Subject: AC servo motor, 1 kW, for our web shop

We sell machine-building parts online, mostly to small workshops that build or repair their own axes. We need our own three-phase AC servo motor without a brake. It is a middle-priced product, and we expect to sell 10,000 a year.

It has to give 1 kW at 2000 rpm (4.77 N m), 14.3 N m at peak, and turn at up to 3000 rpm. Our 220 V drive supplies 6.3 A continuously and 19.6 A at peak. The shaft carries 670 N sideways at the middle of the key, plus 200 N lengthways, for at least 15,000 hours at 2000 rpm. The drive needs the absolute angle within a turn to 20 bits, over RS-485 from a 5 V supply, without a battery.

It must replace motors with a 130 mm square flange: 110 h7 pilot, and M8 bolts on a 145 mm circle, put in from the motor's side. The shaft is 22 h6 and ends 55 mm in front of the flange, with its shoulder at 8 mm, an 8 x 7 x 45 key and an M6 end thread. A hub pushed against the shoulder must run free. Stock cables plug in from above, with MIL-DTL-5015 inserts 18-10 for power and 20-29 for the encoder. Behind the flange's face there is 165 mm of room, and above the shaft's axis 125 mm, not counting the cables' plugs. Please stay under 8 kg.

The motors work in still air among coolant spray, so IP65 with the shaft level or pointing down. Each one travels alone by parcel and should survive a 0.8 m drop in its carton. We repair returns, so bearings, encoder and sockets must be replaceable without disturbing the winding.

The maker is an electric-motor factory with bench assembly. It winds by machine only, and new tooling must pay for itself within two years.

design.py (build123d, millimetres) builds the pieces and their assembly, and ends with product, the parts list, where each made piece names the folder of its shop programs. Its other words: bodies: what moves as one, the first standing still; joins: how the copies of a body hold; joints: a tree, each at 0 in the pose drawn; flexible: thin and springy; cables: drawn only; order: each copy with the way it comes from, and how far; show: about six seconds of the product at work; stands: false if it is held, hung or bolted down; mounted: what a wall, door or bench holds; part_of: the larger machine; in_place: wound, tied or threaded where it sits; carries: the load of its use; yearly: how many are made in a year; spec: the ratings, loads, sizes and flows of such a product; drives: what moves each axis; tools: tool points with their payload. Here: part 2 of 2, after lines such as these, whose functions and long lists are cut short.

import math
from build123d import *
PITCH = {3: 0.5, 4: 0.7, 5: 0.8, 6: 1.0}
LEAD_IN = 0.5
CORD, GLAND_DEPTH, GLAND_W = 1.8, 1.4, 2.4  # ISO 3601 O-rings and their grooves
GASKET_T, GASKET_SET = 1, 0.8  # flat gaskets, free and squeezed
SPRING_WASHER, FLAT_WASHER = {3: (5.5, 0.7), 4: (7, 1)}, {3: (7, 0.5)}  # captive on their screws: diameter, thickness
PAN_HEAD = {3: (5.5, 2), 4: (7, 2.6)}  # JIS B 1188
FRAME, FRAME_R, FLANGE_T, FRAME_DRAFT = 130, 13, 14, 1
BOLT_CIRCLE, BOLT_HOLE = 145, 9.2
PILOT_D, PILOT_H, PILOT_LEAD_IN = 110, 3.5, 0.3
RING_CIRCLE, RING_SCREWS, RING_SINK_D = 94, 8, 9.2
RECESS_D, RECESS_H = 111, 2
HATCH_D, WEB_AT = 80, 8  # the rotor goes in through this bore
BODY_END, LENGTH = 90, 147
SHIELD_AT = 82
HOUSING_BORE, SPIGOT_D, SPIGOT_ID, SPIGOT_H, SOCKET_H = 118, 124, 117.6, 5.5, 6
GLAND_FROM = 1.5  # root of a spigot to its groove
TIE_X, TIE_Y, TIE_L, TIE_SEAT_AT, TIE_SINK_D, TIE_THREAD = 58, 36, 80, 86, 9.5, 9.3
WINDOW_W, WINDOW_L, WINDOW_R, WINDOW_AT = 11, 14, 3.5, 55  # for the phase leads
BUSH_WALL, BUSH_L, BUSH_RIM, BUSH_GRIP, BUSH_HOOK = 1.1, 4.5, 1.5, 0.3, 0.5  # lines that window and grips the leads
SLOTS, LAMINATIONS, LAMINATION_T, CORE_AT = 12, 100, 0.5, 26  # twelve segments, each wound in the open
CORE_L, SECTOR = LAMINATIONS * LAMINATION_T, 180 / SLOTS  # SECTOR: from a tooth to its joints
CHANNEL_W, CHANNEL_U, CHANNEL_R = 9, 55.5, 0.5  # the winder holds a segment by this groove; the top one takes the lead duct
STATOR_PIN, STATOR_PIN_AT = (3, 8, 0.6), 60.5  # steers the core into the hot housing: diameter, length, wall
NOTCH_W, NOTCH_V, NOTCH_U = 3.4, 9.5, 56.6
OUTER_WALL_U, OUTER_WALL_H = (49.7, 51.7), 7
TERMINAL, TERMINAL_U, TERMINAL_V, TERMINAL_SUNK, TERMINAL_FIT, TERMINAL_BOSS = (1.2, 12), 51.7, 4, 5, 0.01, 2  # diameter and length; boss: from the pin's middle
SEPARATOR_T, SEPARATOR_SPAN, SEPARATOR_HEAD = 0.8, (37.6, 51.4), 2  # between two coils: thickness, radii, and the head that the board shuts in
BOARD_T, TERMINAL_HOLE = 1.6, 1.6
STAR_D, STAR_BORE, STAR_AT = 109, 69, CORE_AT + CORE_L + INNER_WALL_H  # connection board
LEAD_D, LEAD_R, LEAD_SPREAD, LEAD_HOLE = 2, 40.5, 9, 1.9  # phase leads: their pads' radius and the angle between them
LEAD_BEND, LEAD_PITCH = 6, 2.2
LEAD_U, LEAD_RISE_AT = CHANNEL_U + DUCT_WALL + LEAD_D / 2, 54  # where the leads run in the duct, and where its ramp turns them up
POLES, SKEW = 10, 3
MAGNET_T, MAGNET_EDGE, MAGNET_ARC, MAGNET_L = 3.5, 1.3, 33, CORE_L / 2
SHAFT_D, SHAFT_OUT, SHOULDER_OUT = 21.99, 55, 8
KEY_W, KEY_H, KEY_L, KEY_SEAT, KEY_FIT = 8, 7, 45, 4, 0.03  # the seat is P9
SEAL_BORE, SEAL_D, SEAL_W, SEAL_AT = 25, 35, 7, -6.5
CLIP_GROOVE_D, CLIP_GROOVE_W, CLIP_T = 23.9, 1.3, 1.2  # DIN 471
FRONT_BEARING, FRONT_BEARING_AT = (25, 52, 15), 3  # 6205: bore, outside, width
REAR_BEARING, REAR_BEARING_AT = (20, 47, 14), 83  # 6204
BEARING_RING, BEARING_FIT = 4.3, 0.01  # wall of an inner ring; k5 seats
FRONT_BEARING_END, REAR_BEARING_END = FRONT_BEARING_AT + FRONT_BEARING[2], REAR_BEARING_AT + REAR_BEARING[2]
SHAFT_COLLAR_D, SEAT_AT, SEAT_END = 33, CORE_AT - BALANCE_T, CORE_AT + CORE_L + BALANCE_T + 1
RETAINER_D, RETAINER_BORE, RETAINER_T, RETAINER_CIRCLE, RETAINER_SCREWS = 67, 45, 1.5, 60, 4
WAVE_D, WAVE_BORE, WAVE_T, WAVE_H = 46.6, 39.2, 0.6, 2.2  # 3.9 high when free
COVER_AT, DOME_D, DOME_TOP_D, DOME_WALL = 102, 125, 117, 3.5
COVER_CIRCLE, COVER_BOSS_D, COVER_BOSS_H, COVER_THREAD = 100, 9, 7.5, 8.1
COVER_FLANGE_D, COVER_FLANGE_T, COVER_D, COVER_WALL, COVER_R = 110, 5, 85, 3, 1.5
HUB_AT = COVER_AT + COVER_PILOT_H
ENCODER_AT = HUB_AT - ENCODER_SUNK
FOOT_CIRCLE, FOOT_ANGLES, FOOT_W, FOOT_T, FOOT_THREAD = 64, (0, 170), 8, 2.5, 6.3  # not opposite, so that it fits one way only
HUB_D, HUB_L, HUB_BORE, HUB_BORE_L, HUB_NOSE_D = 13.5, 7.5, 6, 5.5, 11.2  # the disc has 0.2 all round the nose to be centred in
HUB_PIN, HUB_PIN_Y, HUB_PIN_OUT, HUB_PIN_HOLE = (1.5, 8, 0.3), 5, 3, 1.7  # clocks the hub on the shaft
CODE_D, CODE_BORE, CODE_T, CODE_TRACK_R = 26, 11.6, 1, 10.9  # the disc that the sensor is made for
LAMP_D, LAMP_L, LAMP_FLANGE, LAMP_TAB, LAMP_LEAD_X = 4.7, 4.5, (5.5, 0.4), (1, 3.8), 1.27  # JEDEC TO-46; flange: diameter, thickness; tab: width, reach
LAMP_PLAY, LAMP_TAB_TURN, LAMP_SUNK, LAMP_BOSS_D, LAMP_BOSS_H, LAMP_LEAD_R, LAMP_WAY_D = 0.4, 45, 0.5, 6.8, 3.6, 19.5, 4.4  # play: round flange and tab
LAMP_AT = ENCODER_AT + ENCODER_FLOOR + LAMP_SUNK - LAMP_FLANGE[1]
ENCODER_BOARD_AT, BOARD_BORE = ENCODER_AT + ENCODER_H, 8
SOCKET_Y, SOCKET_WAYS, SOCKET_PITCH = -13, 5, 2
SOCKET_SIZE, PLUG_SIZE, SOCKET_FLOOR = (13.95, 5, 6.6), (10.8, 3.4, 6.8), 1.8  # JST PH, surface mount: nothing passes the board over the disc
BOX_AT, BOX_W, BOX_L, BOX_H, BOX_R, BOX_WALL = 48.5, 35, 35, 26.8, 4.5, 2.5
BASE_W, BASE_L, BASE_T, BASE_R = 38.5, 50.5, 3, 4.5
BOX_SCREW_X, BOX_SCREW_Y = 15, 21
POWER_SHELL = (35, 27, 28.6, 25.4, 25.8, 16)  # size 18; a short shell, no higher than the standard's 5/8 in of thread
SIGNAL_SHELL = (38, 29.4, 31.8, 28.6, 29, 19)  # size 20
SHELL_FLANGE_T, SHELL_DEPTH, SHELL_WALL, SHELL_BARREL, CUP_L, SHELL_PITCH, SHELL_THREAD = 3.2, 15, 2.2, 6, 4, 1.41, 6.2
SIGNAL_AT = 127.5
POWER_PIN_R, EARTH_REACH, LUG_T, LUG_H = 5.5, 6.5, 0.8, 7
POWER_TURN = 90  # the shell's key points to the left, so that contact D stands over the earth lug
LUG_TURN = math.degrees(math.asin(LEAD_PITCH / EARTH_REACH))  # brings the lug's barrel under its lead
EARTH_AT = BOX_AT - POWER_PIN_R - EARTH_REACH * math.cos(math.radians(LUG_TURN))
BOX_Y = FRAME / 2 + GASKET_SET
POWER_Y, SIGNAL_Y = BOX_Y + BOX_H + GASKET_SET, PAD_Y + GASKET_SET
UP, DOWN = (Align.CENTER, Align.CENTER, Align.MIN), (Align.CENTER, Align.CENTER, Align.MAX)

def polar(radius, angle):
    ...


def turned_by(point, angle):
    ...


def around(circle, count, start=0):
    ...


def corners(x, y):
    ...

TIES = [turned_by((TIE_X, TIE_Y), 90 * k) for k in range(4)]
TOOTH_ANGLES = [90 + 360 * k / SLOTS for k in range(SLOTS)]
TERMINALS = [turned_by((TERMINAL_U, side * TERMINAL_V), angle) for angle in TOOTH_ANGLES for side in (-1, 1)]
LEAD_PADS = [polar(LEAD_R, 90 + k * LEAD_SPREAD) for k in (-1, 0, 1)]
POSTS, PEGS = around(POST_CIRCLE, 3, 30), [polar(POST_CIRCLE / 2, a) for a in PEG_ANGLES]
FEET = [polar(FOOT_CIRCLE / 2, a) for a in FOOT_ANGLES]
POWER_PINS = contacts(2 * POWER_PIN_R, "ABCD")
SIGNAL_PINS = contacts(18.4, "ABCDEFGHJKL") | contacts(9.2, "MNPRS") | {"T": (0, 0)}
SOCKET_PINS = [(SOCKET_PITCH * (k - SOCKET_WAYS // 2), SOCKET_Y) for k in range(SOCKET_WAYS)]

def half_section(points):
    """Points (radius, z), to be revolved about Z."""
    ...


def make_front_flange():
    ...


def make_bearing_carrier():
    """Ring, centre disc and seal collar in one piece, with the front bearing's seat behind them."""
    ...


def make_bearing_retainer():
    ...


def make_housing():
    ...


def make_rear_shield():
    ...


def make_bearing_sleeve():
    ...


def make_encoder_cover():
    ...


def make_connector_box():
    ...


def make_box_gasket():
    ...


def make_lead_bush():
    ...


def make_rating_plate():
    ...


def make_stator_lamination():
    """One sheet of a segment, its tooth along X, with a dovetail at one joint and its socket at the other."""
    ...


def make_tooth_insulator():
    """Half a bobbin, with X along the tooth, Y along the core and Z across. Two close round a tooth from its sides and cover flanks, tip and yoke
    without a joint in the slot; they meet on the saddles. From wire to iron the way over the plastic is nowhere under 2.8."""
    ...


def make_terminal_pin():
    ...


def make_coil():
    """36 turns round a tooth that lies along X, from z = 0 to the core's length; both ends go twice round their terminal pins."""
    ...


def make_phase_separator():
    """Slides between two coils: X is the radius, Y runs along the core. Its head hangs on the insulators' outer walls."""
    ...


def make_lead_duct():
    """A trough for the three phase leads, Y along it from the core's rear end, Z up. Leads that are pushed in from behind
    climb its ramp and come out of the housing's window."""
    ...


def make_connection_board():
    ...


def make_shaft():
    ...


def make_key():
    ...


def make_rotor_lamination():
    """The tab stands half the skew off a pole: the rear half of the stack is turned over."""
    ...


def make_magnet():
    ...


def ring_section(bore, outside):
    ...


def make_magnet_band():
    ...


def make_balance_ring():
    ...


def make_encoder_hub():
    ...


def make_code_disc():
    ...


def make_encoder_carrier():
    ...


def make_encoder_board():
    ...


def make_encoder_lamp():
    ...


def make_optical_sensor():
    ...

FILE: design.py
def make_encoder_socket():
    with BuildPart() as socket:
        Box(*SOCKET_SIZE, align=UP)
        with Locations((0, 0, SOCKET_FLOOR)):
            Box(*PLUG_SIZE, align=UP, mode=Mode.SUBTRACT)
        with Locations((0, SOCKET_SIZE[1] / 2, SOCKET_FLOOR)):  # keyway
            Box(2 * SOCKET_PITCH, 2, SOCKET_SIZE[2], align=UP, mode=Mode.SUBTRACT)
    return socket.part


def make_encoder_plug():
    with BuildPart() as plug:
        Box(*PLUG_SIZE, align=UP)
        with Locations((0, PLUG_SIZE[1] / 2, 0)):  # key
            Box(2 * SOCKET_PITCH - 0.2, 1, PLUG_SIZE[2], align=UP)
    return plug.part


# ================================================================ bought parts
def shell_flange(shell):
    with BuildSketch() as flange:
        RectangleRounded(shell[0], shell[0], (shell[0] - shell[1]) / 2)
        with Locations(*corners(shell[1] / 2, shell[1] / 2)):
            Circle(3.2 / 2, mode=Mode.SUBTRACT)
    return flange.sketch


def make_receptacle(shell, pins, pin_d):
    """Flange on z = 0, threaded shell and pins above, the contacts' crimp barrels below."""
    r, top = shell[2] / 2, SHELL_FLANGE_T + shell[5]
    floor, crests = top - SHELL_DEPTH, [top - 1.5 - k * SHELL_PITCH for k in range(10)]
    thread = [p for z in crests for p in ((r, z), (r - 0.5, z - SHELL_PITCH / 2))]
    with BuildPart() as receptacle:
        extrude(shell_flange(shell), amount=SHELL_FLANGE_T)
        revolve(half_section([(0, floor), (r - SHELL_WALL, floor), (r - SHELL_WALL, top), (r - 0.8, top), *thread, (r - 0.5, SHELL_FLANGE_T),
                              (0, SHELL_FLANGE_T)]), Axis.Z)
        Cylinder(shell[3] / 2, SHELL_BARREL, align=DOWN)
        with Locations((0, r - SHELL_WALL, floor)):  # key
            Box(2, 2, SHELL_DEPTH - 1, align=UP)
        with Locations(*[(x, y, floor) for x, y in pins]):
            Cylinder(pin_d / 2, SHELL_DEPTH - 4, align=UP)
        with Locations(*[(x, y, -SHELL_BARREL) for x, y in pins]):
            Cylinder(pin_d / 2 + 0.4, CUP_L, align=DOWN)
    return receptacle.part


def make_receptacle_gasket(shell):
    with BuildPart() as gasket:
        extrude(shell_flange(shell), amount=GASKET_T)
        Cylinder(shell[4] / 2, GASKET_T, align=UP, mode=Mode.SUBTRACT)
    return gasket.part


def make_earth_lug():
    with BuildPart() as lug:
        with BuildSketch():
            Circle(8 / 2)
            Rectangle(3.6, EARTH_REACH, align=(Align.CENTER, Align.MIN))
            Circle(4.3 / 2, mode=Mode.SUBTRACT)
        extrude(amount=LUG_T)
        with Locations((0, EARTH_REACH)):
            Cylinder(3.8 / 2, LUG_H, align=UP)
    return lug.part


def make_spring_pin(diameter, length, wall):  # ISO 8752, as fitted
    with BuildPart() as pin:
        Cylinder(diameter / 2, length, align=DOWN)
        chamfer(pin.edges().filter_by(GeomType.CIRCLE), wall / 2)
        Cylinder(diameter / 2 - wall, length, align=DOWN, mode=Mode.SUBTRACT)
        with Locations((diameter / 2, 0)):
            Box(diameter, 0.12 * diameter, length, align=DOWN, mode=Mode.SUBTRACT)
    return pin.part


def ball_d(bearing):
    return 0.28 * (bearing[1] - bearing[0])


def make_inner_ring(bearing):
    bore, outside, width = bearing
    with BuildPart() as ring:
        extrude(ring_section(bore, bore + 2 * BEARING_RING), amount=width)
        with Locations((0, 0, width / 2)):  # raceway
            Torus((bore + outside) / 4, ball_d(bearing) / 2 + 0.01, mode=Mode.SUBTRACT)
        chamfer(ring.edges().filter_by(GeomType.CIRCLE).sort_by(SortBy.RADIUS)[:2], LEAD_IN)
    return ring.part


def make_outer_ring(bearing):  # with its balls and seals
    bore, outside, width = bearing
    a, b, c = bore / 2 + BEARING_RING + 0.25, outside / 2 - BEARING_RING, outside / 2
    with BuildPart() as ring:
        revolve(half_section([(a, 0.3), (b, 0.3), (b, 0), (c - LEAD_IN, 0), (c, LEAD_IN), (c, width - LEAD_IN), (c - LEAD_IN, width),
                              (b, width), (b, width - 0.3), (a, width - 0.3)]), Axis.Z)
        with Locations((0, 0, width / 2)):
            Torus((bore + outside) / 4, ball_d(bearing) / 2)
    return ring.part


def make_shaft_seal():
    """Steel case toward the outside at z = 0, dust lip and sprung lip on the shaft. As fitted: it is sold 0.15 over its bore's size."""
    r, case = SEAL_BORE / 2, SEAL_D / 2
    with BuildPart() as seal:
        revolve(half_section([
            (r, 0.9), (r + 1.6, 0.9), (r + 2.4, 0), (case - 0.5, 0), (case, 0.5), (case, SEAL_W - 0.5), (case - 0.4, SEAL_W), (case - 1.2, SEAL_W),
            (case - 1.2, 2), (r + 2.1, 2), (r + 1.9, 3.4), (r + 2.7, 4.4), (r + 2.4, 6.5), (r + 1.5, 6.5), (r, 5), (r + 1.2, 2), (r, 1.3)]), Axis.Z)
    return seal.part


def make_circlip():
    inner, lug, back, gap, wide = CLIP_GROOVE_D / 2, 4.4, 3, 4.2, 4
    across = gap / 2 + wide / 2
    with BuildPart() as clip:
        with BuildSketch():
            with Locations((0, 0.2 * back)):
                Circle(inner + 0.8 * back)
            with Locations((-across, -0.6 * inner), (across, -0.6 * inner)):
                Rectangle(wide, inner + lug, align=(Align.CENTER, Align.MAX))
            Circle(inner + lug, mode=Mode.INTERSECT)
            Circle(inner, mode=Mode.SUBTRACT)
            Rectangle(gap, inner + 2 * lug, align=(Align.CENTER, Align.MAX), mode=Mode.SUBTRACT)
            with Locations((-across, -inner - 1.8), (across, -inner - 1.8)):
                Circle(1, mode=Mode.SUBTRACT)
        extrude(amount=CLIP_T)
    return clip.part


def wave_edge(radius):
    rise = (WAVE_H - WAVE_T) / 2
    return Edge.make_spline([(*polar(radius, a), rise + rise * math.cos(math.radians(3 * a))) for a in range(0, 360, 10)], periodic=True)


def make_wave_washer():
    with BuildPart() as washer:
        extrude(Face.make_surface_from_curves(wave_edge(WAVE_BORE / 2), wave_edge(WAVE_D / 2)), amount=WAVE_T, dir=(0, 0, 1))
    return washer.part


def make_o_ring(bore):
    with BuildPart() as ring:
        Torus((bore + CORD) / 2, CORD / 2)
    return ring.part


def make_screw(size, length, head_d, head_h, shape, socket=None):
    """Bears on z = 0, shank down. shape: cap, dome or flush; socket: across the flats, or None for a cross recess."""
    r, tip = size / 2, 0.12 * size
    head = {"cap": [(r, 0), (head_d / 2, 0), (head_d / 2, 0.9 * head_h), (0.45 * head_d, head_h), (0, head_h)],
            "dome": [(r, 0), (head_d / 2, 0), (head_d / 2, 0.4 * head_h), (0.42 * head_d, 0.78 * head_h), (0.28 * head_d, head_h), (0, head_h)],
            "flush": [(r, -head_h), (head_d / 2, 0), (0, 0)]}[shape]
    with BuildPart() as screw:
        revolve(half_section([(0, -length), (r - tip, -length), (r, tip - length), *head]), Axis.Z)
        with BuildSketch(Plane.XY.offset(head[-1][1])):
            if socket:
                RegularPolygon(socket / 2, 6, major_radius=False)
            else:
                Rectangle(size, size / 4)
                Rectangle(size / 4, size)
        extrude(amount=-0.55 * head_h, mode=Mode.SUBTRACT)
    return screw.part


def make_washer_screw(size, length, washer):
    """A pan head screw and its captive washer, pressed flat, which bears on z = 0."""
    plain, (diameter, thickness) = make_screw(size, length, *PAN_HEAD[size], "dome"), washer[size]
    with BuildPart() as screw:
        Cylinder(diameter / 2, thickness, align=UP)
        with Locations((0, 0, thickness)):
            add(plain)
    return screw.part


# ================================================================ places
MOTOR = Plane(origin=(0, 0, FRAME / 2), x_dir=(-1, 0, 0), z_dir=(0, 1, 0)).location
FLIP = Rot(0, 180, 0)
HOUSING_O_RING, HOUSING_O_RING_SOLD = SPIGOT_D - 2 * GLAND_DEPTH, 120
GLAND_MIDDLE = GLAND_FROM + GLAND_W / 2
MAGNETS = [(CORE_AT + row * MAGNET_L, 90 + SKEW / 2 - row * SKEW + 360 * k / POLES) for row in (0, 1) for k in range(POLES)]
GASKET_DIP = (GASKET_T + GASKET_SET) / 2  # a gasket's underside, below the face that presses on it


def at(depth, x=0, y=0, turn=0):
    """On the motor's axis, or x and y off it, so deep behind the mounting face."""
    return MOTOR * Pos(x, y, depth) * Rot(0, 0, turn)


def on_top(depth, height):
    """Standing upright, so high above the axis."""
    return Pos(0, depth, FRAME / 2 + height)


if __name__ == "__main__":
    stator_lamination, rotor_lamination, magnet = make_stator_lamination(), make_rotor_lamination(), make_magnet()
    insulator, terminal, coil, separator = make_tooth_insulator(), make_terminal_pin(), make_coil(), make_phase_separator()
    balance_ring = make_balance_ring()
    housing_o_ring, lid_o_ring = make_o_ring(HOUSING_O_RING), make_o_ring(HATCH_D)
    ring_screw = make_screw(4, 12, 8.96, 2.48, "flush", 2.5)
    tie_screw = make_screw(5, TIE_L, 8.5, 5, "cap", 4)
    cover_screw = make_screw(4, 12, 7, 4, "cap", 3)
    button_screw = make_screw(3, 8, 5.7, 1.65, "dome", 2)
    box_screw, shell_screw = make_washer_screw(3, 8, SPRING_WASHER), make_washer_screw(3, 10, SPRING_WASHER)
    foot_screw = make_washer_screw(3, 8, FLAT_WASHER)
    board_screw = make_screw(2.2, 6.5, 4.2, 1.83, "dome")
    half_stack = LAMINATIONS // 2

    assembly = Compound(children=[
        at(FLANGE_T) * make_housing(),  # Housing-1
        at(0) * make_front_flange(),  # Front flange-1
        at(0) * make_bearing_carrier(),  # Bearing carrier-1
        *[at((RING_SINK_D - 8.96) / 2 - PILOT_H, *p) * FLIP * ring_screw for p in around(RING_CIRCLE, RING_SCREWS)],  # Ring screw
        at(SEAL_AT) * make_shaft_seal(),  # Shaft seal-1
        at(FRONT_BEARING_AT) * make_outer_ring(FRONT_BEARING),  # Front bearing outer ring-1
        at(FRONT_BEARING_AT) * make_inner_ring(FRONT_BEARING),  # Front bearing inner ring-1
        at(FRONT_BEARING_END) * make_bearing_retainer(),  # Bearing retainer-1
        *[at(FRONT_BEARING_END + RETAINER_T, *p) * button_screw for p in around(RETAINER_CIRCLE, RETAINER_SCREWS, 45)],  # Retainer screw
        *[at(depth) * housing_o_ring for depth in (FLANGE_T + GLAND_MIDDLE, SHIELD_AT - GLAND_MIDDLE)],  # Housing O-ring
        *[at(depth + GLAND_DEPTH / 2) * lid_o_ring for depth in (RECESS_H, COVER_AT)],  # Lid O-ring
        at(SHIELD_AT) * make_rear_shield(),  # Rear shield-1
        *[at(TIE_SEAT_AT, *p) * tie_screw for p in TIES],  # Tie screw
        at(REAR_BEARING_AT) * make_bearing_sleeve(),  # Bearing sleeve-1
        at(REAR_BEARING_AT) * make_outer_ring(REAR_BEARING),  # Rear bearing outer ring-1
        at(REAR_BEARING_AT) * make_inner_ring(REAR_BEARING),  # Rear bearing inner ring-1
        at(REAR_BEARING_END) * make_wave_washer(),  # Wave washer-1

        *[at(CORE_AT + k * LAMINATION_T, turn=a) * stator_lamination for a in TOOTH_ANGLES for k in range(LAMINATIONS)],  # Stator lamination
        *[at(CORE_AT + CORE_L / 2, turn=a) * Rot(way, 0, 0) * insulator for a in TOOTH_ANGLES for way in (90, -90)],  # Tooth insulator
        *[at(CORE_AT + CORE_L + OUTER_WALL_H - TERMINAL_SUNK, *p) * terminal for p in TERMINALS],  # Terminal pin
        *[at(CORE_AT, turn=a) * coil for a in TOOTH_ANGLES],  # Coil
        *[at(CORE_AT + CORE_L / 2, turn=a + SECTOR) * Rot(90, 0, 0) * Pos(0, 0, -SEPARATOR_T / 2) * separator for a in TOOTH_ANGLES],  # Phase separator
        at(STAR_AT) * make_connection_board(),  # Connection board-1
        on_top(CORE_AT + CORE_L, CHANNEL_U) * make_lead_duct(),  # Lead duct-1
        on_top(STATOR_PIN_AT, FRAME / 2) * Pos(NOTCH_V, 0) * make_spring_pin(*STATOR_PIN),  # Stator pin-1

        at(0) * make_shaft(),  # Shaft-1
        on_top(-SHAFT_OUT, SHAFT_D / 2 - KEY_SEAT) * make_key(),  # Key-1
        at(FRONT_BEARING_AT - CLIP_T) * make_circlip(),  # Circlip-1
        *[at(depth) * balance_ring for depth in (SEAT_AT, CORE_AT + CORE_L)],  # Balance ring
        *[at(CORE_AT + k * LAMINATION_T) * rotor_lamination for k in range(half_stack)],  # Rotor lamination
        *[at(CORE_AT + (k + 1) * LAMINATION_T) * FLIP * rotor_lamination for k in range(half_stack, LAMINATIONS)],  # Rotor lamination
        *[at(depth, turn=a) * magnet for depth, a in MAGNETS],  # Magnet
        at(CORE_AT) * make_magnet_band(),  # Magnet band-1

        at(HUB_AT + HUB_PIN_OUT, 0, HUB_PIN_Y) * make_spring_pin(*HUB_PIN),  # Hub dowel-1
        at(HUB_AT) * make_encoder_hub(),  # Encoder hub-1
        at(HUB_AT + HUB_L) * make_code_disc(),  # Code disc-1
        at(HUB_AT + HUB_L + CODE_T) * button_screw,  # Hub screw-1
        at(ENCODER_AT) * make_encoder_carrier(),  # Encoder carrier-1
        *[at(HUB_AT + FOOT_T, *p) * foot_screw for p in FEET],  # Encoder screw
        at(LAMP_AT, 0, CODE_TRACK_R) * make_encoder_lamp(),  # Encoder lamp-1
        at(ENCODER_BOARD_AT) * make_encoder_board(),  # Encoder board-1
        at(ENCODER_BOARD_AT, 0, CODE_TRACK_R) * make_optical_sensor(),  # Optical sensor-1
        *[at(ENCODER_BOARD_AT + BOARD_T, *p) * board_screw for p in POSTS],  # Board screw
        at(ENCODER_BOARD_AT + BOARD_T, 0, SOCKET_Y) * make_encoder_socket(),  # Encoder socket-1
        at(ENCODER_BOARD_AT + BOARD_T + SOCKET_FLOOR, 0, SOCKET_Y) * make_encoder_plug(),  # Encoder plug-1
        at(COVER_AT) * make_encoder_cover(),  # Encoder cover-1
        *[at(COVER_AT + COVER_FLANGE_T, *p) * cover_screw for p in around(COVER_CIRCLE, 4, 45)],  # Cover screw
        on_top(SIGNAL_AT, SIGNAL_Y - GASKET_DIP) * make_receptacle_gasket(SIGNAL_SHELL),  # Encoder receptacle gasket-1
        on_top(SIGNAL_AT, SIGNAL_Y) * make_receptacle(SIGNAL_SHELL, SIGNAL_PINS.values(), 1.6),  # Encoder receptacle-1

        on_top(WINDOW_AT, FRAME / 2) * make_lead_bush(),  # Lead bush-1
        on_top(EARTH_AT, FRAME / 2) * Rot(0, 0, -LUG_TURN) * make_earth_lug(),  # Earth lug-1
        on_top(EARTH_AT, FRAME / 2 + LUG_T) * make_washer_screw(4, 8, SPRING_WASHER),  # Earth screw-1
        on_top(BOX_AT, BOX_Y - GASKET_DIP) * make_box_gasket(),  # Box gasket-1
        on_top(BOX_AT, BOX_Y) * make_connector_box(),  # Connector box-1
        *[on_top(BOX_AT, BOX_Y + BASE_T) * Pos(*p) * box_screw for p in corners(BOX_SCREW_X, BOX_SCREW_Y)],  # Box screw
        on_top(BOX_AT, POWER_Y - GASKET_DIP) * make_receptacle_gasket(POWER_SHELL),  # Power receptacle gasket-1
        on_top(BOX_AT, POWER_Y) * Rot(0, 0, POWER_TURN) * make_receptacle(POWER_SHELL, POWER_PINS.values(), 2.4),  # Power receptacle-1
        *[on_top(BOX_AT, POWER_Y + SHELL_FLANGE_T) * Pos(*p) * shell_screw for p in corners(POWER_SHELL[1] / 2, POWER_SHELL[1] / 2)],  # Receptacle screw
        *[on_top(SIGNAL_AT, SIGNAL_Y + SHELL_FLANGE_T) * Pos(*p) * shell_screw for p in corners(SIGNAL_SHELL[1] / 2, SIGNAL_SHELL[1] / 2)],  # Receptacle screw
        Plane(origin=(FRAME / 2, BOX_AT, FRAME / 2), x_dir=(0, 1, 0), z_dir=(1, 0, 0)).location * make_rating_plate(),  # Rating plate-1
    ])


# ================================================================ product
FRONT, REAR, TOP, BOTTOM = [0, -1, 0], [0, 1, 0], [0, 0, 1], [0, 0, -1]


def copies(name, last, first=1):
    return [f"{name}-{k}" for k in range(first, last + 1)]


def put(names, way, travel):
    return {"put": [names] if isinstance(names, str) else names, "from": way, "travel": travel}


def way_point(x, height, depth, heading):
    """A point of a cable: to the right of the axis, above it, and behind the mounting face."""
    return ["frame", [x, depth, FRAME / 2 + height], heading]


def from_power_pin(pin, height, way, shift):
    """Down from a contact and once round a loop: the spare length that lets the receptacle be lifted out and its contacts be released."""
    turn = [(shift * k / 4, *polar(1, 90 * k)) for k in range(5)]
    return [way_point(pin[0], POWER_Y - SHELL_BARREL - CUP_L, BOX_AT + pin[1], BOTTOM),
            *[way_point(pin[0] + x, height - LEAD_BEND * s, BOX_AT + pin[1] + way * LEAD_BEND * (1 - c), [0, round(way * s), round(-c)]) for x, c, s in turn]]


def phase_lead(side, contact, colour):
    """From the box down through the bush, along the duct, and round two bends into the connection board."""
    x, (pad_x, pad_y), face = side * LEAD_PITCH, LEAD_PADS[1 - side], STAR_AT + BOARD_T
    pin = turned_by(POWER_PINS[contact], POWER_TURN)
    points = [*from_power_pin(pin, FRAME / 2 + 2 * LEAD_BEND, 1 if contact == "B" else -1, x or POWER_PIN_R - LEAD_PITCH),
              way_point(x, FRAME / 2 + BUSH_WALL, LEAD_RISE_AT, BOTTOM), way_point(x, LEAD_U + LEAD_BEND, LEAD_RISE_AT, BOTTOM),
              way_point(x, LEAD_U, LEAD_RISE_AT + LEAD_BEND, REAR), way_point(x, LEAD_U, STAR_AT, REAR),
              way_point(x, LEAD_U - LEAD_BEND - BOARD_T, face + LEAD_BEND, BOTTOM), way_point(pad_x, pad_y, face, FRONT)]
    return {"d": LEAD_D, "finish": f"{colour} plastic", "through": points}


def earth_lead(contact):
    pin, barrel = turned_by(POWER_PINS[contact], POWER_TURN), FRAME / 2 + LUG_H
    points = [*from_power_pin(pin, barrel + LEAD_BEND + 1, -1, LEAD_PITCH), way_point(LEAD_PITCH, barrel, BOX_AT + pin[1], BOTTOM)]
    return {"d": LEAD_D, "finish": "green plastic", "through": points}


def signal_lead(way, contact, colour):
    """From the plug on the encoder board round a loop, long enough to lift the cover and reach the plug, and up to its contact."""
    x, plug, bend = SOCKET_PINS[way][0], ENCODER_BOARD_AT + BOARD_T + SOCKET_FLOOR + PLUG_SIZE[2], 5
    pin, low = SIGNAL_PINS[contact], SOCKET_Y - 3 * bend
    points = [way_point(x, SOCKET_Y, plug, REAR), way_point(x, SOCKET_Y - bend, plug + bend, BOTTOM), way_point(x, low, plug + bend, BOTTOM),
              way_point(x, low - bend, plug + 2 * bend, REAR), way_point(x, low, plug + 3 * bend, TOP), way_point(x, SOCKET_Y, plug + 3 * bend, TOP),
              way_point(x, bend, SIGNAL_AT + pin[1], TOP), way_point(pin[0], SIGNAL_Y - SHELL_BARREL - CUP_L, SIGNAL_AT + pin[1], TOP)]
    return {"d": 1, "finish": f"{colour} plastic", "through": points}


def lamp_lead(side, colour):
    """From the lamp's back under the carrier's floor, and up to the board."""
    x, bend = side * LAMP_LEAD_X, 2
    points = [way_point(x, CODE_TRACK_R, LAMP_AT, FRONT), way_point(x, CODE_TRACK_R + bend, LAMP_AT - bend, TOP),
              way_point(x, LAMP_LEAD_R - bend, LAMP_AT - bend, TOP), way_point(x, LAMP_LEAD_R, LAMP_AT, REAR),
              way_point(x, LAMP_LEAD_R, ENCODER_BOARD_AT, REAR)]
    return {"d": 0.5, "finish": f"{colour} plastic", "through": points}


def washer_screw(size, length, kind, washer, grams):
    thread = {"male": True, "d": size, "pitch": PITCH[size], "from": [0, 0, 0], "to": [0, 0, washer[size][1] - length]}
    return {"bought": f"pan head screw M{size}x{length} with captive {kind} washer, JIS B1188", "material": "steel", "finish": "zinc steel", "grams": grams,
            "threads": [thread]}


def segment_steps(k):
    """One tooth: its sheets leave the die as a baked pack; both insulators close round it, and it is wound by a flyer with its sides free."""
    across = polar(1, TOOTH_ANGLES[k] + 90)
    return [{"put": SEGMENTS[k][:1]}, *[put(sheet, REAR, 5) for sheet in SEGMENTS[k][1:]],
            *[put(INSULATORS[2 * k + n], [-side * across[0], 0, side * across[1]], 16) for n, side in enumerate((-1, 1))],
            put(PINS[2 * k:2 * k + 2], REAR, 10), {"put": [f"Coil-{k + 1}"], "in_place": "wound"}]


SEGMENTS = [copies("Stator lamination", (k + 1) * LAMINATIONS, k * LAMINATIONS + 1) for k in range(SLOTS)]
INSULATORS, PINS = copies("Tooth insulator", 2 * SLOTS), copies("Terminal pin", 2 * SLOTS)
ROTOR_STACK = copies("Rotor lamination", LAMINATIONS)
ROTOR_PACKS = [ROTOR_STACK[:LAMINATIONS // 2], ROTOR_STACK[LAMINATIONS // 2:]]
BRIGHT, BLACK, PPS = "aluminium", "#1c1c1c paint", "#d9cf9a plastic"
LOCKED = [("Ring screw", RING_SCREWS, "Front flange-1"), ("Retainer screw", RETAINER_SCREWS, "Bearing carrier-1"), ("Hub screw", 1, "Shaft-1"),
          ("Encoder screw", 2, "Rear shield-1"), ("Cover screw", 4, "Rear shield-1"), ("Box screw", 4, "Housing-1")]

product = {
    "name": "AC servo motor, 1 kW, 130 mm flange",
    "yearly": 10000,
    "pieces": {
        "Housing": {"folder": "housing", "material": "aluminium 6063-T6", "finish": BLACK},
        "Front flange": {"folder": "front_flange", "material": "aluminium A380", "finish": BRIGHT},
        "Bearing carrier": {"folder": "bearing_carrier", "material": "aluminium A380", "finish": BRIGHT},
        "Bearing retainer": {"folder": "bearing_retainer", "material": "mild steel S235", "finish": "zinc steel"},
        "Rear shield": {"folder": "rear_shield", "material": "aluminium A380", "finish": BLACK},
        "Bearing sleeve": {"folder": "bearing_sleeve", "material": "steel C45", "finish": "bright steel"},
        "Encoder cover": {"folder": "encoder_cover", "material": "aluminium A380", "finish": BLACK},
        "Connector box": {"folder": "connector_box", "material": "aluminium A380", "finish": "#262626 paint"},
        "Box gasket": {"folder": "box_gasket", "material": "rubber NBR", "finish": "black rubber"},
        "Lead bush": {"folder": "lead_bush", "material": "silicone", "finish": "black rubber"},
        "Rating plate": {"folder": "rating_plate", "material": "PET", "finish": "#c8c8c8 plastic"},
        "Stator lamination": {"folder": "stator_lamination", "material": "electrical steel M400-50A", "finish": "steel"},
        "Tooth insulator": {"folder": "tooth_insulator", "material": "PPS-GF40", "finish": PPS},  # good for 200 C, and V0 by nature
        "Phase separator": {"folder": "phase_separator", "material": "PPS-GF40", "finish": PPS},
        "Lead duct": {"folder": "lead_duct", "material": "PPS-GF40", "finish": PPS},
        "Connection board": {"folder": "connection_board", "material": "FR4", "finish": "green plastic"},
        "Shaft": {"folder": "shaft", "material": "steel C45", "finish": "bright steel"},
        "Rotor lamination": {"folder": "rotor_lamination", "material": "electrical steel M400-50A", "finish": "steel"},
        "Balance ring": {"folder": "balance_ring", "material": "aluminium 6061-T6", "finish": BRIGHT},
        "Encoder hub": {"folder": "encoder_hub", "material": "stainless steel 430", "finish": "bright steel"},  # grows with heat almost as glass does
        "Encoder carrier": {"folder": "encoder_carrier", "material": "PBT-GF30", "finish": "black plastic"},
        "Encoder board": {"folder": "encoder_board", "material": "FR4", "finish": "green plastic"},

        "Coil": {"bought": "enamelled copper winding wire 1.18 mm, grade 2, class 180, 5.2 m for 36 turns", "material": "copper", "finish": "copper", "grams": 52},
        "Terminal pin": {"bought": "round bobbin terminal pin 1.2 x 12 with knurled shank, tinned copper", "material": "copper, tinned", "finish": "tin", "grams": 0.12},
        "Magnet": {"bought": "NdFeB arc magnet N42SH, 17 x 25 x 3.5, nickel plated, 150 C", "material": "NdFeB", "finish": "nickel", "grams": 9},
        "Magnet band": {"bought": "glass fibre banding tape with epoxy, 0.25 mm", "material": "glass fibre", "finish": "#c9c08a plastic", "grams": 5},
        "Front bearing outer ring": {"bought": "BEARING 6205"},
        "Front bearing inner ring": {"bought": "BEARING 6205"},
        "Rear bearing outer ring": {"bought": "BEARING 6204"},
        "Rear bearing inner ring": {"bought": "BEARING 6204"},
        "Shaft seal": {"bought": "rotary shaft seal 25 x 35 x 7, type BS, steel case, FKM", "material": "rubber FKM", "finish": "bright steel", "grams": 9},
        "Circlip": {"bought": "shaft circlip DIN 471 25 x 1.2, groove 23.9 x 1.3", "material": "spring steel", "finish": "blackened spring steel", "grams": 1.8,
                    "flexible": True},
        "Wave washer": {"bought": "wave spring washer for bearing 6204, 46.6 x 39.2 x 0.6, 90 N", "material": "spring steel", "finish": "bright steel",
                        "grams": 2.3, "flexible": True},
        "Key": {"bought": "parallel key DIN6885 AB 8 x 7 x 45, steel C45", "material": "steel C45", "finish": "bright steel", "grams": 19},
        "Housing O-ring": {"bought": f"ORING {HOUSING_O_RING_SOLD}x{CORD}"},  # stretched by 1% in its groove
        "Lid O-ring": {"bought": f"ORING {HATCH_D}x{CORD}"},
        "Code disc": {"bought": "glass code disc 26 x 11.6 x 1, nonius tracks of 256, 255 and 240 lines", "material": "glass", "finish": "clear", "grams": 1.1},
        "Encoder lamp": {"bought": "infrared LED 850 nm in a TO-46 can with lens, 20 mA", "material": "steel", "finish": "brass", "grams": 0.3},
        "Optical sensor": {"bought": "nonius photosensor iC-PN2656, optoQFN 5 x 5, 5 V", "material": "epoxy", "finish": "black plastic", "grams": 0.1},
        "Encoder socket": {"bought": "JST PH surface-mount board socket B5B-PH-SM4-TB, 5 ways, 2 A", "material": "PA6", "finish": "white plastic", "grams": 0.5},
        "Encoder plug": {"bought": "JST PH keyed plug PHR-5, 5 ways, 2 A", "material": "PA6", "finish": "white plastic", "grams": 0.3},
        "Power receptacle": {"bought": "keyed box receptacle, MIL-DTL-5015 insert 18-10P, 4 removable crimp contacts, 500 V 23 A", "material": "aluminium", "finish": "#27313f paint", "grams": 32},
        "Encoder receptacle": {"bought": "keyed box receptacle, MIL-DTL-5015 insert 20-29P, 17 removable crimp contacts, 13 A", "material": "aluminium", "finish": "#27313f paint", "grams": 40},
        "Power receptacle gasket": {"bought": "flange gasket for MS shell size 18, 1 mm NBR", "material": "rubber NBR", "finish": "black rubber", "grams": 0.9},
        "Encoder receptacle gasket": {"bought": "flange gasket for MS shell size 20, 1 mm NBR", "material": "rubber NBR", "finish": "black rubber", "grams": 1},
        "Earth lug": {"bought": "crimp ring terminal M4, 1.5 mm2, bent 90 degrees", "material": "copper, tinned", "finish": "tin", "grams": 1},
        "Ring screw": {"bought": "ISO10642 M4x12", "finish": "zinc steel"},
        "Tie screw": {"bought": f"ISO4762 M5x{TIE_L}"},
        "Cover screw": {"bought": "ISO4762 M4x12"},
        "Retainer screw": {"bought": "ISO7380 M3x8"},
        "Stator pin": {"bought": "slotted spring pin ISO 8752 3 x 8, heavy duty, 6.32 kN", "material": "spring steel", "finish": "oiled spring steel", "grams": 0.3},
        "Hub dowel": {"bought": "slotted spring pin ISO 8752 1.5 x 8, heavy duty, 1.58 kN", "material": "spring steel", "finish": "oiled spring steel", "grams": 0.07},
        "Hub screw": {"bought": "ISO7380 M3x8"},
        "Encoder screw": washer_screw(3, 8, "flat", FLAT_WASHER, 0.9),
        "Box screw": washer_screw(3, 8, "spring", SPRING_WASHER, 0.9),
        "Receptacle screw": washer_screw(3, 10, "spring", SPRING_WASHER, 1),
        "Earth screw": washer_screw(4, 8, "spring", SPRING_WASHER, 1.6),
        "Board screw": {"bought": "TAPPING 2.2x6.5"},
    },
    "bodies": {
        "frame": ["Housing-1"],
        "rotor": ["Shaft-1", "Key-1", "Circlip-1", "Front bearing inner ring-1", "Rear bearing inner ring-1", *copies("Balance ring", 2), *ROTOR_STACK,
                  *copies("Magnet", 2 * POLES), "Magnet band-1", "Hub dowel-1", "Encoder hub-1", "Code disc-1", "Hub screw-1"],
    },
    "joins": [
        *[[a, b, "glue"] for pack in (*SEGMENTS, *ROTOR_PACKS) for a, b in zip(pack, pack[1:])],  # baked bonding varnish
        *[[lamination, "Shaft-1", "press"] for lamination in ROTOR_STACK],
        *[[pack[LAMINATIONS // 2], "Housing-1", "glue"] for pack in SEGMENTS],  # a bonded shrink fit: heat-curing epoxy goes on the core, the hot housing over it
        *[[magnet, ROTOR_STACK[LAMINATIONS // 4 * (1 if k < POLES else 3)], "glue"] for k, magnet in enumerate(copies("Magnet", 2 * POLES))],
        *[[half, SEGMENTS[k // 2][LAMINATIONS // 2], "glue"] for k, half in enumerate(INSULATORS)],  # impregnating varnish, as are the next two
        *[[half, "Connection board-1", "glue"] for half in INSULATORS],
        ["Lead duct-1", SEGMENTS[0][-2], "glue"],
        *[[f"Coil-{k // 2 + 1}", half, "tie"] for k, half in enumerate(INSULATORS)],
        *[[pin, half, "press"] for pin, half in zip(PINS, INSULATORS)],  # a light fit, which PPS bears: the knurl holds
        *[[pin, piece, "solder"] for k, pin in enumerate(PINS) for piece in (f"Coil-{k // 2 + 1}", "Connection board-1")],
        *[["Magnet band-1", magnet, "tie"] for magnet in copies("Magnet", 2 * POLES)],
        *[[piece, "Shaft-1", "press"] for piece in ("Front bearing inner ring-1", "Rear bearing inner ring-1", "Hub dowel-1", *copies("Balance ring", 2))],
        ["Balance ring-1", ROTOR_STACK[0], "glue"], ["Balance ring-2", ROTOR_STACK[-1], "glue"],
        ["Key-1", "Shaft-1", "press"],  # tight on its two flanks only; the driven hub then shuts it in
        ["Stator pin-1", "Housing-1", "press"],  # the core's notch slides along its end
        *[[screw, piece, "glue"] for name, count, piece in LOCKED for screw in copies(name, count)],  # adhesive that locks and seals the thread
        ["Bearing sleeve-1", "Rear shield-1", "press"],
        ["Shaft seal-1", "Bearing carrier-1", "press"],
        ["Code disc-1", "Encoder hub-1", "glue"],  # elastic UV adhesive, cured once the disc is centred
        ["Encoder lamp-1", "Encoder carrier-1", "glue"],
        ["Optical sensor-1", "Encoder board-1", "solder"],
        ["Encoder socket-1", "Encoder board-1", "solder"],
        ["Encoder plug-1", "Encoder socket-1", "press"],  # held by its contacts and a friction lock
        ["Lead bush-1", "Housing-1", "press"],  # and hooked under the wall
        ["Rating plate-1", "Housing-1", "glue"],
    ],
    "joints": [{"name": "shaft", "type": "hinge", "on": "frame", "moves": "rotor", "at": [0, 0, FRAME / 2], "axis": FRONT}],
    # Ten poles of N42SH and 144 turns a phase give 0.87 N m for each ampere when cold, and 14.7 N m at 19.6 A with the magnets at 100 C.
    "drives": [{"joint": "shaft", "by": ["Coil-1", "Magnet-1"], "rated": 4.77, "peak": 14.3, "speed": 3000 * 6, "brake": False}],
    "tools": [{"on": "Shaft-1", "at": [0, -SHAFT_OUT + KEY_L / 2, FRAME / 2], "payload_kg": 68}],
    # Supply rails; the drive stands in its own cabinet, with the fuses, the contactor and the safe torque off input that the stop button works.
    #   Motor:   three phases from the drive, 220 V, 6.3 A lasting, 19.6 A peak -> power receptacle (23 A contacts) -> leads U red on A, V white on B, W black on C,
    #            1.3 mm2 in 600 V ETFE, crimped to its contacts -> lead bush, which grips them -> lead duct -> connection board -> terminal pins ->
    #            four coils in series to each phase (0.65 ohm between lines) -> star point. The drive limits current and heat.
    #   Earth:   power receptacle, contact D -> green lead, 1.3 mm2 -> lug and screw on a bare patch of the housing. Box, flange, shield and cover
    #            lie on bare faces; spring washers bite into the receptacles' flanges.
    #   Encoder: 5 V, 0.1 A from the drive -> encoder receptacle, S 5 V (red), R ground (black), L shield (grey) -> keyed plug -> encoder board,
    #            with sensor and converter on 5 V and a regulator for 3.3 V; the position goes back as RS-485 on A (blue) and B (violet),
    #            which a TVS array at the board's socket clamps to ground.
    #   Lamp:    15 mA from the encoder board through two leads, red to its anode.  There is no brake and no fan.
    "cables": [
        phase_lead(0, "A", "red"), phase_lead(-1, "B", "white"), phase_lead(1, "C", "black"),
        earth_lead("D"),
        *[signal_lead(way, *lead) for way, lead in enumerate([("L", "grey"), ("B", "violet"), ("A", "blue"), ("R", "black"), ("S", "red")])],
        lamp_lead(-1, "black"), lamp_lead(1, "red"),
    ],
    "order": [
        *[{"group": f"tooth {k + 1}", "steps": segment_steps(k)} for k in range(SLOTS)],
        {"group": "stator", "steps": [
            {"put": ["@tooth 1"]}, *[put(f"@tooth {k + 1}", REAR, 80) for k in range(1, SLOTS)],
            put(copies("Phase separator", SLOTS), REAR, 75), put("Connection board-1", REAR, 10), put("Lead duct-1", TOP, 10)]},
        *[{"group": f"rotor pack {k + 1}", "steps": [{"put": pack[:1]}, *[put(sheet, REAR, 5) for sheet in pack[1:]]]} for k, pack in enumerate(ROTOR_PACKS)],
        {"group": "carrier", "steps": [
            {"put": ["Bearing carrier-1"]}, put(["Front bearing outer ring-1", "Front bearing inner ring-1"], REAR, 20),
            put("Bearing retainer-1", REAR, 10), put(copies("Retainer screw", RETAINER_SCREWS), REAR, 12), put("Lid O-ring-1", REAR, 25)]},
        {"group": "rotor", "steps": [
            {"put": ["Shaft-1"]}, put("Hub dowel-1", REAR, 10), put("Balance ring-1", REAR, 90), put("@rotor pack 1", REAR, 90), put("@rotor pack 2", REAR, 90),
            *[put(f"Magnet-{k + 1}", [-polar(1, a)[0], 0, polar(1, a)[1]], 10) for k, (_, a) in enumerate(MAGNETS)],
            put("Balance ring-2", REAR, 40), {"put": ["Magnet band-1"], "in_place": "wound"},
            put("@carrier", FRONT, 80), put("Circlip-1", FRONT, 60), put(["Rear bearing outer ring-1", "Rear bearing inner ring-1"], REAR, 30)]},
        {"group": "flange", "steps": [{"put": ["Front flange-1"]}, put("Housing O-ring-1", REAR, 10)]},
        {"group": "shield", "steps": [
            {"put": ["Rear shield-1"]}, put("Bearing sleeve-1", FRONT, 25), put("Wave washer-1", FRONT, 25), put("Housing O-ring-2", FRONT, 10)]},
        {"group": "lamp", "steps": [{"put": ["Encoder carrier-1"]}, put("Encoder lamp-1", FRONT, 12)]},
        {"group": "board", "steps": [{"put": ["Encoder board-1"]}, put("Optical sensor-1", FRONT, 5), put("Encoder socket-1", REAR, 5)]},
        {"group": "cover", "steps": [
            {"put": ["Encoder cover-1"]}, put("Encoder receptacle gasket-1", TOP, 25), put("Encoder receptacle-1", TOP, 30),
            put(copies("Receptacle screw", 8, 5), TOP, 25)]},
        {"put": ["Housing-1"]}, put("Stator pin-1", TOP, 12), put("@stator", REAR, 70),
        put("@flange", FRONT, 15), put("@shield", REAR, 20), put(copies("Tie screw", 4), REAR, 90),
        put("@rotor", FRONT, 115), put(copies("Ring screw", RING_SCREWS), FRONT, 15), put("Shaft seal-1", FRONT, 60),
        put("Lead bush-1", TOP, 10), put("Earth lug-1", TOP, 10), put("Earth screw-1", TOP, 15), put("Box gasket-1", TOP, 15), put("Connector box-1", TOP, 15),
        put(copies("Box screw", 4), TOP, 40), put("Power receptacle gasket-1", TOP, 5), put("Power receptacle-1", TOP, 15),
        put(copies("Receptacle screw", 4), TOP, 25),
        put("@lamp", REAR, 10), put(copies("Encoder screw", 2), REAR, 20), put("Encoder hub-1", REAR, 15), put("Hub screw-1", REAR, 12),
        # The shaft turns under a camera while the disc is nudged until its track runs true within 0.003 (0.016 degrees); then its adhesive is cured.
        put("Code disc-1", REAR, 10),
        # With the board on, one turn against a reference encoder trims the signals, and the angle offset is stored.
        put("@board", REAR, 10), put(copies("Board screw", 3), REAR, 10), put("Encoder plug-1", REAR, 10),
        put("Lid O-ring-2", REAR, 25), put("@cover", REAR, 30), put(copies("Cover screw", 4), REAR, 55),
        put("Key-1", TOP, 10), put("Rating plate-1", [1, 0, 0], 5),
    ],
    "show": [{"move": {"shaft": 90}, "seconds": 0.8}, {"move": {"shaft": -90}, "seconds": 1}, {"move": {"shaft": 360}, "seconds": 1.4},
             {"move": {"shaft": 1440}, "seconds": 2.8, "steady": True}],
    "carries": [{"on": ["Shaft-1"], "newtons": 670}],
    "part_of": "machine axis, whose servo drive has the fuses and the contactor",
    "stands": False,
    "mounted": ["Front flange-1"],
    "spec": {
        "size": [FRAME, LENGTH + SHAFT_OUT, None], "grams": 7000, "volts": 220, "watts": 1000, "ip": 65,  # IP50 with the shaft up
        "mates": [["Front flange-1", f"PCD {BOLT_CIRCLE}"], ["Shaft-1", "M6"]],
        "loads": [{"on": "Shaft-1", "newtons": 200, "way": REAR, "at": [0, -SHAFT_OUT, FRAME / 2]}, {"joint": "shaft", "newton_metres": 14.3}],
    },
}
